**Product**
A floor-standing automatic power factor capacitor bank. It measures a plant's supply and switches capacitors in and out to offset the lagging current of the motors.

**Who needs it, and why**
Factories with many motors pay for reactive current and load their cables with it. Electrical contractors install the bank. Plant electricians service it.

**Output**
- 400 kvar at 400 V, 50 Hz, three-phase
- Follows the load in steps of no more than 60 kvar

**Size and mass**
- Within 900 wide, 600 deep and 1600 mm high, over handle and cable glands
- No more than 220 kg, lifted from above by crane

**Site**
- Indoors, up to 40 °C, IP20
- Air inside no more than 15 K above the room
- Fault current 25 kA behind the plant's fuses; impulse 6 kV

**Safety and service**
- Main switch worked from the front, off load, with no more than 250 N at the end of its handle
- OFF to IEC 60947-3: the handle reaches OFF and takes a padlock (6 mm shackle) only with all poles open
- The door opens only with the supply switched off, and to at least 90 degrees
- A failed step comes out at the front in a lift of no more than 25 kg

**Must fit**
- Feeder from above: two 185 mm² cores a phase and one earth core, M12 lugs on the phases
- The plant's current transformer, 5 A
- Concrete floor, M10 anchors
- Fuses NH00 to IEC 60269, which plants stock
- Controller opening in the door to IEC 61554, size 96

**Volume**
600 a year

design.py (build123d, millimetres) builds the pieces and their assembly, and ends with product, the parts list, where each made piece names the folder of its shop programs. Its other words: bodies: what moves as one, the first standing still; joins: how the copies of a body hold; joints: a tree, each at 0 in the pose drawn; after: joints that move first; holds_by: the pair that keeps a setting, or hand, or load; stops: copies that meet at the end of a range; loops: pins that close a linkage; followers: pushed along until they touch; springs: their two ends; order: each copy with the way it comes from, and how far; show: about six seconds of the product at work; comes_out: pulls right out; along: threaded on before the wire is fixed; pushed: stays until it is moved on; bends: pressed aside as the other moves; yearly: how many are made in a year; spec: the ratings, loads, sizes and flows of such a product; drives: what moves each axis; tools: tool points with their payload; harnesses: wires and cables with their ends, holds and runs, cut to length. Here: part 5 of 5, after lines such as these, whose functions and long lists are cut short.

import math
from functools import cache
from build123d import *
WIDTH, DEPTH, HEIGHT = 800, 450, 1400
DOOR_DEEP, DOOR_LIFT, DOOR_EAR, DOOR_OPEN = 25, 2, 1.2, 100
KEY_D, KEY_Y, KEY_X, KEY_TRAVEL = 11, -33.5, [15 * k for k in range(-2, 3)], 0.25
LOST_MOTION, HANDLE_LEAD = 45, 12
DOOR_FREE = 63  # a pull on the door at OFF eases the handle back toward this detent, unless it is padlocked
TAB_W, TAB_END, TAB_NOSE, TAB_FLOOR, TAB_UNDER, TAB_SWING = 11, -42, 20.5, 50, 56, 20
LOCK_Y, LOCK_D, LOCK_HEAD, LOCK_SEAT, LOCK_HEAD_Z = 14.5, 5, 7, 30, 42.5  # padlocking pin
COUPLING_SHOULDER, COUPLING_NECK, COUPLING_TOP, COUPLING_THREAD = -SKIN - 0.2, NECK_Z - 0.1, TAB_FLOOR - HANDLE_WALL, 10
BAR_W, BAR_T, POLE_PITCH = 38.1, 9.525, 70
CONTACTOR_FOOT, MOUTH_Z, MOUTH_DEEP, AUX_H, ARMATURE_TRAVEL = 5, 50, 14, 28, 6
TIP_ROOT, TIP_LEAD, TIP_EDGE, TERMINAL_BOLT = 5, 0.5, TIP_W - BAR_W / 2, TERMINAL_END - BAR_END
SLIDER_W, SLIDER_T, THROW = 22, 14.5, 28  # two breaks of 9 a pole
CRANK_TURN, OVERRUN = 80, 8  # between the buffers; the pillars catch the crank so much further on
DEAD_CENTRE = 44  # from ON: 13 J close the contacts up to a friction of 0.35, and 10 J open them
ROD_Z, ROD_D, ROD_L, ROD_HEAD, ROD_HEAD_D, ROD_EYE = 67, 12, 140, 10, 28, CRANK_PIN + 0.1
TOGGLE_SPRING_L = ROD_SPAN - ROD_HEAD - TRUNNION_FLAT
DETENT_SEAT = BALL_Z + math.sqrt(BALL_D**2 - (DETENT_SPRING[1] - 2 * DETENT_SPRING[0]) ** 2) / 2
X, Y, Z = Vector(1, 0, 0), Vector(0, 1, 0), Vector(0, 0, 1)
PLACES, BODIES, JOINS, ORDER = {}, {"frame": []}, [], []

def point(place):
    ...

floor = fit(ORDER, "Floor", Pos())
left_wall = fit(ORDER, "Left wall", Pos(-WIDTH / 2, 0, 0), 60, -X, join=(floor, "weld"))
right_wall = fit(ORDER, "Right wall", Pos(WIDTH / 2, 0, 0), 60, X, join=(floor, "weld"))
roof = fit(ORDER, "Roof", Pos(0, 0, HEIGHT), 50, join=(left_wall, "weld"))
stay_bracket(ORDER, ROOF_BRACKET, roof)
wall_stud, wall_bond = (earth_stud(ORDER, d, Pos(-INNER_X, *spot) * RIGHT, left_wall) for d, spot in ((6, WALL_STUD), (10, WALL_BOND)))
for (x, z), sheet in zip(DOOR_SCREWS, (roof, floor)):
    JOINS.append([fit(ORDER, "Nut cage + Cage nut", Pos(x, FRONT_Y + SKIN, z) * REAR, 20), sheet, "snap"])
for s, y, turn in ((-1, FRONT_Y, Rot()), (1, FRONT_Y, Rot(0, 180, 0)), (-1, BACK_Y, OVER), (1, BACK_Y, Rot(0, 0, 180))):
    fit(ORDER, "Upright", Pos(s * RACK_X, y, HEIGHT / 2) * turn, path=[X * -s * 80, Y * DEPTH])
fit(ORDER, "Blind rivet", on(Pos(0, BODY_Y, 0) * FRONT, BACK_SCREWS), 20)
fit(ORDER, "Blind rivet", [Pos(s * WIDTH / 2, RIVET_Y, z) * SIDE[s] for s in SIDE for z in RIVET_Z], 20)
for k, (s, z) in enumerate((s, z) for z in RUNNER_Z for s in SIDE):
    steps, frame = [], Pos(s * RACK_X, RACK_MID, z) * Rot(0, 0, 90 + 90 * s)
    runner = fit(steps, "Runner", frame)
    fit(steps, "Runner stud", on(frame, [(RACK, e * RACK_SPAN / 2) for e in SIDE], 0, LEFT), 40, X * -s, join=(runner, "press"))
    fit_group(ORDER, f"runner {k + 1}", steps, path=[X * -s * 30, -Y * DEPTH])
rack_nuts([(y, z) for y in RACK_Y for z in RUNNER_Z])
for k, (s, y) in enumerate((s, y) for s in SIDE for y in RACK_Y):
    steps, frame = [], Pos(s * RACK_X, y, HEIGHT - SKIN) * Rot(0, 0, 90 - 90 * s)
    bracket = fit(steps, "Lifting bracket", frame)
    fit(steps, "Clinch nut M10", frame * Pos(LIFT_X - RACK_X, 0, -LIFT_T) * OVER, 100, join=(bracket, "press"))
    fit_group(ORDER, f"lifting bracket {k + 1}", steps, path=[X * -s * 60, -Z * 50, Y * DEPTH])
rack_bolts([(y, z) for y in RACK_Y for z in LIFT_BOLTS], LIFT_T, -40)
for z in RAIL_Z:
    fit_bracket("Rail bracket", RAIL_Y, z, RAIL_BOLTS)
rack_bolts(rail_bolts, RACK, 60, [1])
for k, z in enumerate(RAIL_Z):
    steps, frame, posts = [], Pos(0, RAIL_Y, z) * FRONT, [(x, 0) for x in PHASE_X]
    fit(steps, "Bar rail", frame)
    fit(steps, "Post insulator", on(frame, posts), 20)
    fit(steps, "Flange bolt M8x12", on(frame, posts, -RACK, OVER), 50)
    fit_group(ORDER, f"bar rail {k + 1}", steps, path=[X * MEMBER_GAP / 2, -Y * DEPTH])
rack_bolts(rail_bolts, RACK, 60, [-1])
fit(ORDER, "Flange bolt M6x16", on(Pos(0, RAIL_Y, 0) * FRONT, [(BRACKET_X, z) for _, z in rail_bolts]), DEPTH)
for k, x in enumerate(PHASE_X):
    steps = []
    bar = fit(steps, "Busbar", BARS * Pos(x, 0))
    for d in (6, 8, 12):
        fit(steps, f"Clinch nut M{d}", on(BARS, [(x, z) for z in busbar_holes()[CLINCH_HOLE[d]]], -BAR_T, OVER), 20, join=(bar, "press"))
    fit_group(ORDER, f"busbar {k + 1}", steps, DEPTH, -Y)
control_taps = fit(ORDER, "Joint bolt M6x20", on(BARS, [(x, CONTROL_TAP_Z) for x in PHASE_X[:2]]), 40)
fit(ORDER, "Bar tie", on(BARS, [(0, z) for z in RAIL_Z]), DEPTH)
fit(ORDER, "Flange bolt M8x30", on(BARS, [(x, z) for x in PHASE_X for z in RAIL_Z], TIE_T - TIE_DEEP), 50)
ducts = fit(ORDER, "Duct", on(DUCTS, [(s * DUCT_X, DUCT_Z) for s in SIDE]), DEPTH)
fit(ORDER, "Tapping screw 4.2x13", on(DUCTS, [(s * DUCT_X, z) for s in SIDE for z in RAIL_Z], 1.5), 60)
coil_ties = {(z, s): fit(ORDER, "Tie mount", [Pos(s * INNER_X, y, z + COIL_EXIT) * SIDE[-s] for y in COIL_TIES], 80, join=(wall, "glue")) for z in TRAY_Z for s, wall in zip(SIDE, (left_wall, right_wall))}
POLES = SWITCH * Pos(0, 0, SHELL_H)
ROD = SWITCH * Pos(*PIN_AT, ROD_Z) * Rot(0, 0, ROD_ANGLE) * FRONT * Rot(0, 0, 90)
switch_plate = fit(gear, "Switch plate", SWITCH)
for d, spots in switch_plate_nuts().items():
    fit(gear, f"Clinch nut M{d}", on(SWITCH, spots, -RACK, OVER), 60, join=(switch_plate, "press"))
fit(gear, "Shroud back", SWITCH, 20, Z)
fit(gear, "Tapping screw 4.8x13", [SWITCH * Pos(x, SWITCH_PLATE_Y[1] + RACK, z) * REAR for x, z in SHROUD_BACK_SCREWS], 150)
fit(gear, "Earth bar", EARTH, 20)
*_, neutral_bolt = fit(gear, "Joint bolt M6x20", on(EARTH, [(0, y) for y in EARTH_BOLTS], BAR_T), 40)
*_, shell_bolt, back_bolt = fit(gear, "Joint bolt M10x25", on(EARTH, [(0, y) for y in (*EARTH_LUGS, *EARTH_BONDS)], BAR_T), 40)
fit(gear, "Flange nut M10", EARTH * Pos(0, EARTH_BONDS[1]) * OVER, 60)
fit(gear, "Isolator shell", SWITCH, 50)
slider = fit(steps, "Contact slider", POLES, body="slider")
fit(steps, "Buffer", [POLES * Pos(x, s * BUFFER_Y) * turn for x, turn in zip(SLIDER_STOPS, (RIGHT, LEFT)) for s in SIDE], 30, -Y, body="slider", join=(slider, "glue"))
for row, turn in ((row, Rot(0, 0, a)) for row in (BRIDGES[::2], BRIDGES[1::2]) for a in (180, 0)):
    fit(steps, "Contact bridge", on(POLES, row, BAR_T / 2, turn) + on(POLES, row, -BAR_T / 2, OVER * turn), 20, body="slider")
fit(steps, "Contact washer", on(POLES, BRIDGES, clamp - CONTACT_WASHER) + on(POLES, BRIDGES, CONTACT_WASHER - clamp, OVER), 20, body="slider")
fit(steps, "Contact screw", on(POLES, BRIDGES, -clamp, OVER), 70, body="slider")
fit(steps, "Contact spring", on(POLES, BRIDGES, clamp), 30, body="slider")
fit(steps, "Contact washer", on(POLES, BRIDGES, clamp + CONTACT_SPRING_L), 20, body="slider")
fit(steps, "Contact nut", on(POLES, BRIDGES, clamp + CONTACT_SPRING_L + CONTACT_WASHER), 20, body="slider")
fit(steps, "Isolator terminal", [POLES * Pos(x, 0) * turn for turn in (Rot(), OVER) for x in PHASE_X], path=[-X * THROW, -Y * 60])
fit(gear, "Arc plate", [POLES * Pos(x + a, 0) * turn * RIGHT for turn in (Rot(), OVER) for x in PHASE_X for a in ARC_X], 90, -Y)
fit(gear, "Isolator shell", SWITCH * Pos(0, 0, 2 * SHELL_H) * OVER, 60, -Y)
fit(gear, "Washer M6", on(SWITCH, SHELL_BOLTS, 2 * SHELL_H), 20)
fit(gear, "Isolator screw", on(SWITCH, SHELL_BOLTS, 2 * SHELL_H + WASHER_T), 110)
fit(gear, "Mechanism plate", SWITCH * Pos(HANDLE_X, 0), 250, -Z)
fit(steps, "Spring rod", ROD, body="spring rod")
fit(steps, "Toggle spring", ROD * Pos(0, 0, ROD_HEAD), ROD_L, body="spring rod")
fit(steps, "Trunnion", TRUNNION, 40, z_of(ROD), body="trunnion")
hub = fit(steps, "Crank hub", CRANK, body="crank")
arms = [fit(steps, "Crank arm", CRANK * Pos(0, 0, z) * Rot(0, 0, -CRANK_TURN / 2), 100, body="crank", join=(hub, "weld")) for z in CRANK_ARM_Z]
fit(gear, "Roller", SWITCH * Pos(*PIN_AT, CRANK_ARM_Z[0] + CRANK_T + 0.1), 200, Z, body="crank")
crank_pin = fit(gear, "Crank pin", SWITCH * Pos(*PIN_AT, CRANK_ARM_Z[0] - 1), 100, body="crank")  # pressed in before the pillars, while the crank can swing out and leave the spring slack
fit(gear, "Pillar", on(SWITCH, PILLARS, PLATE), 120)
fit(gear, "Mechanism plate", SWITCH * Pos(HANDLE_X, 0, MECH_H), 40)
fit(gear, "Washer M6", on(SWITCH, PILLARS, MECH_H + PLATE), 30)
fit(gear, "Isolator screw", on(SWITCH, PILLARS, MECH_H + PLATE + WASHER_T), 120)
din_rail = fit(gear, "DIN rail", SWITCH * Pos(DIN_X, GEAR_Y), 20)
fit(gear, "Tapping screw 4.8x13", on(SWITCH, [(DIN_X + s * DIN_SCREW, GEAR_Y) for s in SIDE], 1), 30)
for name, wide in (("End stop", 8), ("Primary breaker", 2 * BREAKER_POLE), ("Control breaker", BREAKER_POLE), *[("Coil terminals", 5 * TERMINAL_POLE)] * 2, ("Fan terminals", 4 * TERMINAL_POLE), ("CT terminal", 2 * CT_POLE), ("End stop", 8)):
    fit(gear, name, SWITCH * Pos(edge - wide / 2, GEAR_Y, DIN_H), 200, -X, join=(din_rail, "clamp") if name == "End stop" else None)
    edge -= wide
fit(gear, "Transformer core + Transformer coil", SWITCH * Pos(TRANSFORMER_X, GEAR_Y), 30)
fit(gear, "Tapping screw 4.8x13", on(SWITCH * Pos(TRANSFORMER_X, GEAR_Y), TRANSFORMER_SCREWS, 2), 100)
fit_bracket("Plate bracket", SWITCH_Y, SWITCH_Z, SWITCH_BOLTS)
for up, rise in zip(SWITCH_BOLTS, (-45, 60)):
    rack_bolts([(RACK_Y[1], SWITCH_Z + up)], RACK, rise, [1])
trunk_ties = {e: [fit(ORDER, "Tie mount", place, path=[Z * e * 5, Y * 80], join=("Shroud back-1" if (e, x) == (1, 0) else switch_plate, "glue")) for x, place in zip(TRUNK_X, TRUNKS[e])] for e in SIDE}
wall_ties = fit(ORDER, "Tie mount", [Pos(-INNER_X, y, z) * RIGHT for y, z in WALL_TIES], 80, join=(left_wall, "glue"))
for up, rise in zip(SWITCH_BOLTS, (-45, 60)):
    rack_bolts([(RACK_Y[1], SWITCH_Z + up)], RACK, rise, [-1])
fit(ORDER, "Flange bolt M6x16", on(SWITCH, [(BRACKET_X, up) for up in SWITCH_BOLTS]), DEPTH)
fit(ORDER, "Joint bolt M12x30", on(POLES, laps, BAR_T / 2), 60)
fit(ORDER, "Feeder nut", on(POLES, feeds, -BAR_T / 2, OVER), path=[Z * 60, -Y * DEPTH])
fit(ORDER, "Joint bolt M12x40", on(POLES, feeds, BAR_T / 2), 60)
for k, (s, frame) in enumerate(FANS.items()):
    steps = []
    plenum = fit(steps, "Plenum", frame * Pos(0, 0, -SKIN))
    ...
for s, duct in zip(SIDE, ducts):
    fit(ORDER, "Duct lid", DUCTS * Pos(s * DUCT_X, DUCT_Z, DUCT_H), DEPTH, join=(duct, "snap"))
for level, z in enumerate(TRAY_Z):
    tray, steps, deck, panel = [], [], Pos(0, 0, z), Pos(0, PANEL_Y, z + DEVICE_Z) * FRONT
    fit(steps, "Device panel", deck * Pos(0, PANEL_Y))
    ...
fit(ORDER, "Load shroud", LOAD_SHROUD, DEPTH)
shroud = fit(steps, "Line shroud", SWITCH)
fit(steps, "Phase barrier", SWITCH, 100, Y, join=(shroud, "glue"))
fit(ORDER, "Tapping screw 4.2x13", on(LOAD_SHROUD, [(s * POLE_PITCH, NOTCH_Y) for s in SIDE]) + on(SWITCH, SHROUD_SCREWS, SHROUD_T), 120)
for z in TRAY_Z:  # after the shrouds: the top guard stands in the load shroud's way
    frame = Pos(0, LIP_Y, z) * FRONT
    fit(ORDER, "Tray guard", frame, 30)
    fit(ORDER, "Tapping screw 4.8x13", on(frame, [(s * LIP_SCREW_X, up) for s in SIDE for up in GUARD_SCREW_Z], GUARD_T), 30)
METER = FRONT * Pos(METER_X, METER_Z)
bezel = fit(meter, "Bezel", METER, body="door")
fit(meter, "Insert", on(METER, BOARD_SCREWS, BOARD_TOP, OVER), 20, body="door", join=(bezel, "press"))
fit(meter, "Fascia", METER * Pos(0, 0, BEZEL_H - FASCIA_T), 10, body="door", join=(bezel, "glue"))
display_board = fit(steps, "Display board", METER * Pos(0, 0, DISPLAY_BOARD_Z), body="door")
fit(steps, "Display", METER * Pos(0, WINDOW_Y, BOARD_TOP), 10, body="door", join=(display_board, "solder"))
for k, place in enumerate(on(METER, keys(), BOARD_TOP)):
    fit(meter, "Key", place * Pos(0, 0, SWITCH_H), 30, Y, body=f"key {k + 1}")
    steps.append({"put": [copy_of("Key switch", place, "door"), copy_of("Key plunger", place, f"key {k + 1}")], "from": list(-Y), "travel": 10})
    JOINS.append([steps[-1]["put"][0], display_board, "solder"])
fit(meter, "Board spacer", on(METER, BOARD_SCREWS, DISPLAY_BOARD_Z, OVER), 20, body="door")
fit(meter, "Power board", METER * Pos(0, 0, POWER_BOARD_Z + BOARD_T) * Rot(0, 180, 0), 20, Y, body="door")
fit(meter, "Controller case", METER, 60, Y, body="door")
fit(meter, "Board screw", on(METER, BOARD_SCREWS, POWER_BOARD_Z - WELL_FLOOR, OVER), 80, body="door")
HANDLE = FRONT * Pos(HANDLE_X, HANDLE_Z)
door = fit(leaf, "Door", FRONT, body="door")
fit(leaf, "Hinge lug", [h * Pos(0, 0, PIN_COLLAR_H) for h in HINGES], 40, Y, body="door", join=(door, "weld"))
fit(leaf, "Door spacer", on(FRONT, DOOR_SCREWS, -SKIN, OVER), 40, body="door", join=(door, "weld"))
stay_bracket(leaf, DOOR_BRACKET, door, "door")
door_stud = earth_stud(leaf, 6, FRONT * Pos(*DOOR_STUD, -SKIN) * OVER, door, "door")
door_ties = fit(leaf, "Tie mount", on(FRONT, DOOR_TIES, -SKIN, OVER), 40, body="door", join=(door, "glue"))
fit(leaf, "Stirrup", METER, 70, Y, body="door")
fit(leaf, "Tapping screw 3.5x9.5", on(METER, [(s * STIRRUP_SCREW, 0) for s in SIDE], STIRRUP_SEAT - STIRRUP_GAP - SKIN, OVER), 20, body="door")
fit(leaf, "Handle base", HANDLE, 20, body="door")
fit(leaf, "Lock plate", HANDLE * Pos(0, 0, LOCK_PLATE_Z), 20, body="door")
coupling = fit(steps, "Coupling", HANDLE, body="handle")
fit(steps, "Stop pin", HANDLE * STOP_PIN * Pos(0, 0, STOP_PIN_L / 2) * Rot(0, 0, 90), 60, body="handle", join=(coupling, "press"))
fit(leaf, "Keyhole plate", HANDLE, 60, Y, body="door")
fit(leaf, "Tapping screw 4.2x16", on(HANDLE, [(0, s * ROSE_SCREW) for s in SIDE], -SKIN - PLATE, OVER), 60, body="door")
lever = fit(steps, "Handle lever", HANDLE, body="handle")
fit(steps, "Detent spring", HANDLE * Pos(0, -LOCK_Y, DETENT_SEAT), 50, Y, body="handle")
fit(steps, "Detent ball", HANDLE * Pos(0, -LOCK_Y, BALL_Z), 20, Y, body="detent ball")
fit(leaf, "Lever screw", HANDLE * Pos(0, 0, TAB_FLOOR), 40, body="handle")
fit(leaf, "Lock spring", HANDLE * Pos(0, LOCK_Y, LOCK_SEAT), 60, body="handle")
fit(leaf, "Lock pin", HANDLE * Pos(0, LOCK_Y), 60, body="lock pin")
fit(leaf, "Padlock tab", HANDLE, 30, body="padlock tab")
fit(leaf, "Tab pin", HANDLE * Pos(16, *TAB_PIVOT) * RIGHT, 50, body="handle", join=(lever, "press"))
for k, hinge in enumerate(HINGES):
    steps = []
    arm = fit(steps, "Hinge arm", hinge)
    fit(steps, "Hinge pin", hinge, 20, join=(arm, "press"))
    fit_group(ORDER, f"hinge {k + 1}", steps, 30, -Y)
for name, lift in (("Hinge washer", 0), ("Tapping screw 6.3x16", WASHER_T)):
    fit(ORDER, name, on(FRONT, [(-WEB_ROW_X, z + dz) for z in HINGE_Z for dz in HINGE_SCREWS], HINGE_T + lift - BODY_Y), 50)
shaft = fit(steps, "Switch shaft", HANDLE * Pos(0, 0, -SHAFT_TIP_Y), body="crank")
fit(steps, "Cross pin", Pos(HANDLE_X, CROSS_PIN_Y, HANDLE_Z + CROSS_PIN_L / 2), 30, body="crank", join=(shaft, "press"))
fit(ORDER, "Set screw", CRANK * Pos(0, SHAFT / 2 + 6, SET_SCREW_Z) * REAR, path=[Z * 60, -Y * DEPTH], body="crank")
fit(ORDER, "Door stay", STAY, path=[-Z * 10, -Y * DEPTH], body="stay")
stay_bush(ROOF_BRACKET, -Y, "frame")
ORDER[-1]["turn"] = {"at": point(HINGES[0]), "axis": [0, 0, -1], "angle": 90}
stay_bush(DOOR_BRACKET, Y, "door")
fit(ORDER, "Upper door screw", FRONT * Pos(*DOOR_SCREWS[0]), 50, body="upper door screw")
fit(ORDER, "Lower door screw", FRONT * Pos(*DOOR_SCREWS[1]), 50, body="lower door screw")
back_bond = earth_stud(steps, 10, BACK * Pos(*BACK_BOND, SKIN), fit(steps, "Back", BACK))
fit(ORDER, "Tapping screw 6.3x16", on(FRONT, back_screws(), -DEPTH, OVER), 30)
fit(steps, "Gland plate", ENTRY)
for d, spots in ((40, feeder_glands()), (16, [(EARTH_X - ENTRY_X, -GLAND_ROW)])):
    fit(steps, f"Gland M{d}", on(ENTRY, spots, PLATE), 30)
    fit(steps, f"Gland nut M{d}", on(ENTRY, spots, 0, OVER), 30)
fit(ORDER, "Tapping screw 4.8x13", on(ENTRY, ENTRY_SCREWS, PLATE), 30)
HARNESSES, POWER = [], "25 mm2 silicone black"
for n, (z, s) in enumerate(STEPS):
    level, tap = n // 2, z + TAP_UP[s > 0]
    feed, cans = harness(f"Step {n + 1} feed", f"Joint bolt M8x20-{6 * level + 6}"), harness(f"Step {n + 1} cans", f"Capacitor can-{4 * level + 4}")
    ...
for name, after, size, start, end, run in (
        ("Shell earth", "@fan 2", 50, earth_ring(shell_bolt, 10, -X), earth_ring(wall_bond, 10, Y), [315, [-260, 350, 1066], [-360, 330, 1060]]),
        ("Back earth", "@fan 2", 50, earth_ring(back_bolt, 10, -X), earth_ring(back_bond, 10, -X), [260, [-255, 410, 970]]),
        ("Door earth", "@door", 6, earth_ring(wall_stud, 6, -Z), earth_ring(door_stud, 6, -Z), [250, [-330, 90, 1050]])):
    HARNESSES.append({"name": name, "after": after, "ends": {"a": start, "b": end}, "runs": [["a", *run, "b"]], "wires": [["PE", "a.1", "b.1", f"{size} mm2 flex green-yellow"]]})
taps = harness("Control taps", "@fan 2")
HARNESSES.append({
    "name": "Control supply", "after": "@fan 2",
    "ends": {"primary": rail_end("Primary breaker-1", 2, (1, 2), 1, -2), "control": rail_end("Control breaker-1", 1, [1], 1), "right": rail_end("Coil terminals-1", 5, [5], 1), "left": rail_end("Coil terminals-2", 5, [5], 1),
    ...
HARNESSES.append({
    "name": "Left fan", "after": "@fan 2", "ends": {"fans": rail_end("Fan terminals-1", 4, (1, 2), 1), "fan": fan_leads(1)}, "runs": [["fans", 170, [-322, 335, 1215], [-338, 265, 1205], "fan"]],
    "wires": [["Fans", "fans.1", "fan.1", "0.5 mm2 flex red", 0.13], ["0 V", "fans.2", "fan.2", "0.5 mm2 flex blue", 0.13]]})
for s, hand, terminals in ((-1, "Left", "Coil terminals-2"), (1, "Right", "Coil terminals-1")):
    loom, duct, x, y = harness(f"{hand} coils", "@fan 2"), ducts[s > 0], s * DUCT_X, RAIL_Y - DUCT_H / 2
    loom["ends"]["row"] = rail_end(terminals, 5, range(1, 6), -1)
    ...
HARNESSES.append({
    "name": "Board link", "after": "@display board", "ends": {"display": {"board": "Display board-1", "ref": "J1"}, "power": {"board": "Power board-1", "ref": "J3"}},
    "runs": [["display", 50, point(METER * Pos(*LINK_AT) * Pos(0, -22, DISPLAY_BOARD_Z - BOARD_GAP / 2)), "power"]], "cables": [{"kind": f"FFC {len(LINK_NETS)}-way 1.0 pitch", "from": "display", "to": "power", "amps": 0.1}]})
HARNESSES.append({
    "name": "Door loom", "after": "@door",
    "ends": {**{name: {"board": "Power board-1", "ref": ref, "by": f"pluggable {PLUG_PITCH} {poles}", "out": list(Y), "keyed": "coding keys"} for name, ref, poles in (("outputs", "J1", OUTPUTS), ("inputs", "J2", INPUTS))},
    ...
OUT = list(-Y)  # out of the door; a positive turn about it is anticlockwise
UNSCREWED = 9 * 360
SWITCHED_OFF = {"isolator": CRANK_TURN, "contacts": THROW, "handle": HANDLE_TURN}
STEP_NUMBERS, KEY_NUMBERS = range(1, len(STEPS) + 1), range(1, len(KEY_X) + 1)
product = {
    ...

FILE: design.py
    "springs": [
        {"copy": "Toggle spring-1", "from": ["spring rod", point(ROD * Pos(0, 0, ROD_HEAD))], "to": ["trunnion", point(ROD * Pos(0, 0, ROD_HEAD + TOGGLE_SPRING_L))]},
        {"copy": "Lock spring-1", "from": ["handle", point(HANDLE * Pos(0, LOCK_Y, LOCK_SEAT))], "to": ["lock pin", point(HANDLE * Pos(0, LOCK_Y, LOCK_HEAD_Z))]},
        {"copy": "Detent spring-1", "from": ["handle", point(HANDLE * Pos(0, -LOCK_Y, COUPLING_TOP))], "to": ["detent ball", point(HANDLE * Pos(0, -LOCK_Y, DETENT_SEAT))]},
    ],
    "drives": [
        *[{"joint": f"step {n}", "by": [f"Contactor-{n}", f"Contactor armature-{n}"], "rated": 40, "peak": 90, "speed": 240, "brake": False} for n in STEP_NUMBERS],
        *[{"joint": f"fan {n}", "by": [f"Fan frame-{n}", f"Fan rotor-{n}"], "rated": 0.012, "peak": 0.018, "speed": 16200, "brake": False} for n in (1, 2)],
    ],
    "harnesses": HARNESSES,
    "order": ORDER,
    "show": [
        {"move": {"key 3": KEY_TRAVEL}, "seconds": 0.2},
        {"move": {"key 3": 0, **{f"step {n}": ARMATURE_TRAVEL for n in STEP_NUMBERS}, "fan 1": 720, "fan 2": 720}, "seconds": 0.6},
        {"move": {**{f"step {n}": 0 for n in STEP_NUMBERS}, "fan 1": 1440, "fan 2": 1440}, "seconds": 0.5},
        {"move": {"handle": HANDLE_LEAD}, "seconds": 0.2},
        {"move": {"handle": DEAD_CENTRE + HANDLE_LEAD, "isolator": DEAD_CENTRE}, "seconds": 0.6},
        {"move": {"isolator": CRANK_TURN, "contacts": THROW}, "seconds": 0.2},  # the spring goes over
        {"move": SWITCHED_OFF, "seconds": 0.3},
        {"move": {"padlock tab": TAB_SWING}, "seconds": 0.3},
        {"move": {"padlock tab": 0}, "seconds": 0.3},
        {"move": {"handle": DOOR_FREE}, "seconds": 0.3},
        {"move": {"upper screw": UNSCREWED, "lower screw": UNSCREWED}, "seconds": 0.6},
        {"move": {"door": DOOR_OPEN}, "seconds": 2.2},
    ],
    "spec": {
        "size": [WIDTH, None, None],
        "grams": 190000,
        "volts": 400, "amps": 577, "hz": 50, "ka": 25, "bil_kv": 6, "watts_lost": 640, "cooling": "AF", "ip": "IP20",
        "mates": [["Door-1", "cutout 96"], ["Bezel-1", "meter 96", point(METER), OUT], ["Fuse clip-2", "NH00 base", point(PLACES["Fuse blades"][1]), list(Z)], ["Fuse blades-2", "NH00 fuse"],
                  ["DIN rail-1", "DIN rail"], ["Primary breaker-1", "DIN foot"], ["Isolator terminal-2", "bar end 40", point(POLES * Pos(0, TERMINAL_BOLT, BAR_T / 2)), OUT],
                  ["Earth bar-1", "bar end 25"], ["Gland plate-1", "gland hole M40"]],
        "swap": {"pull": OUT, "grip": "Fuse blades-1", "live": False, "tools": True},
    },
}
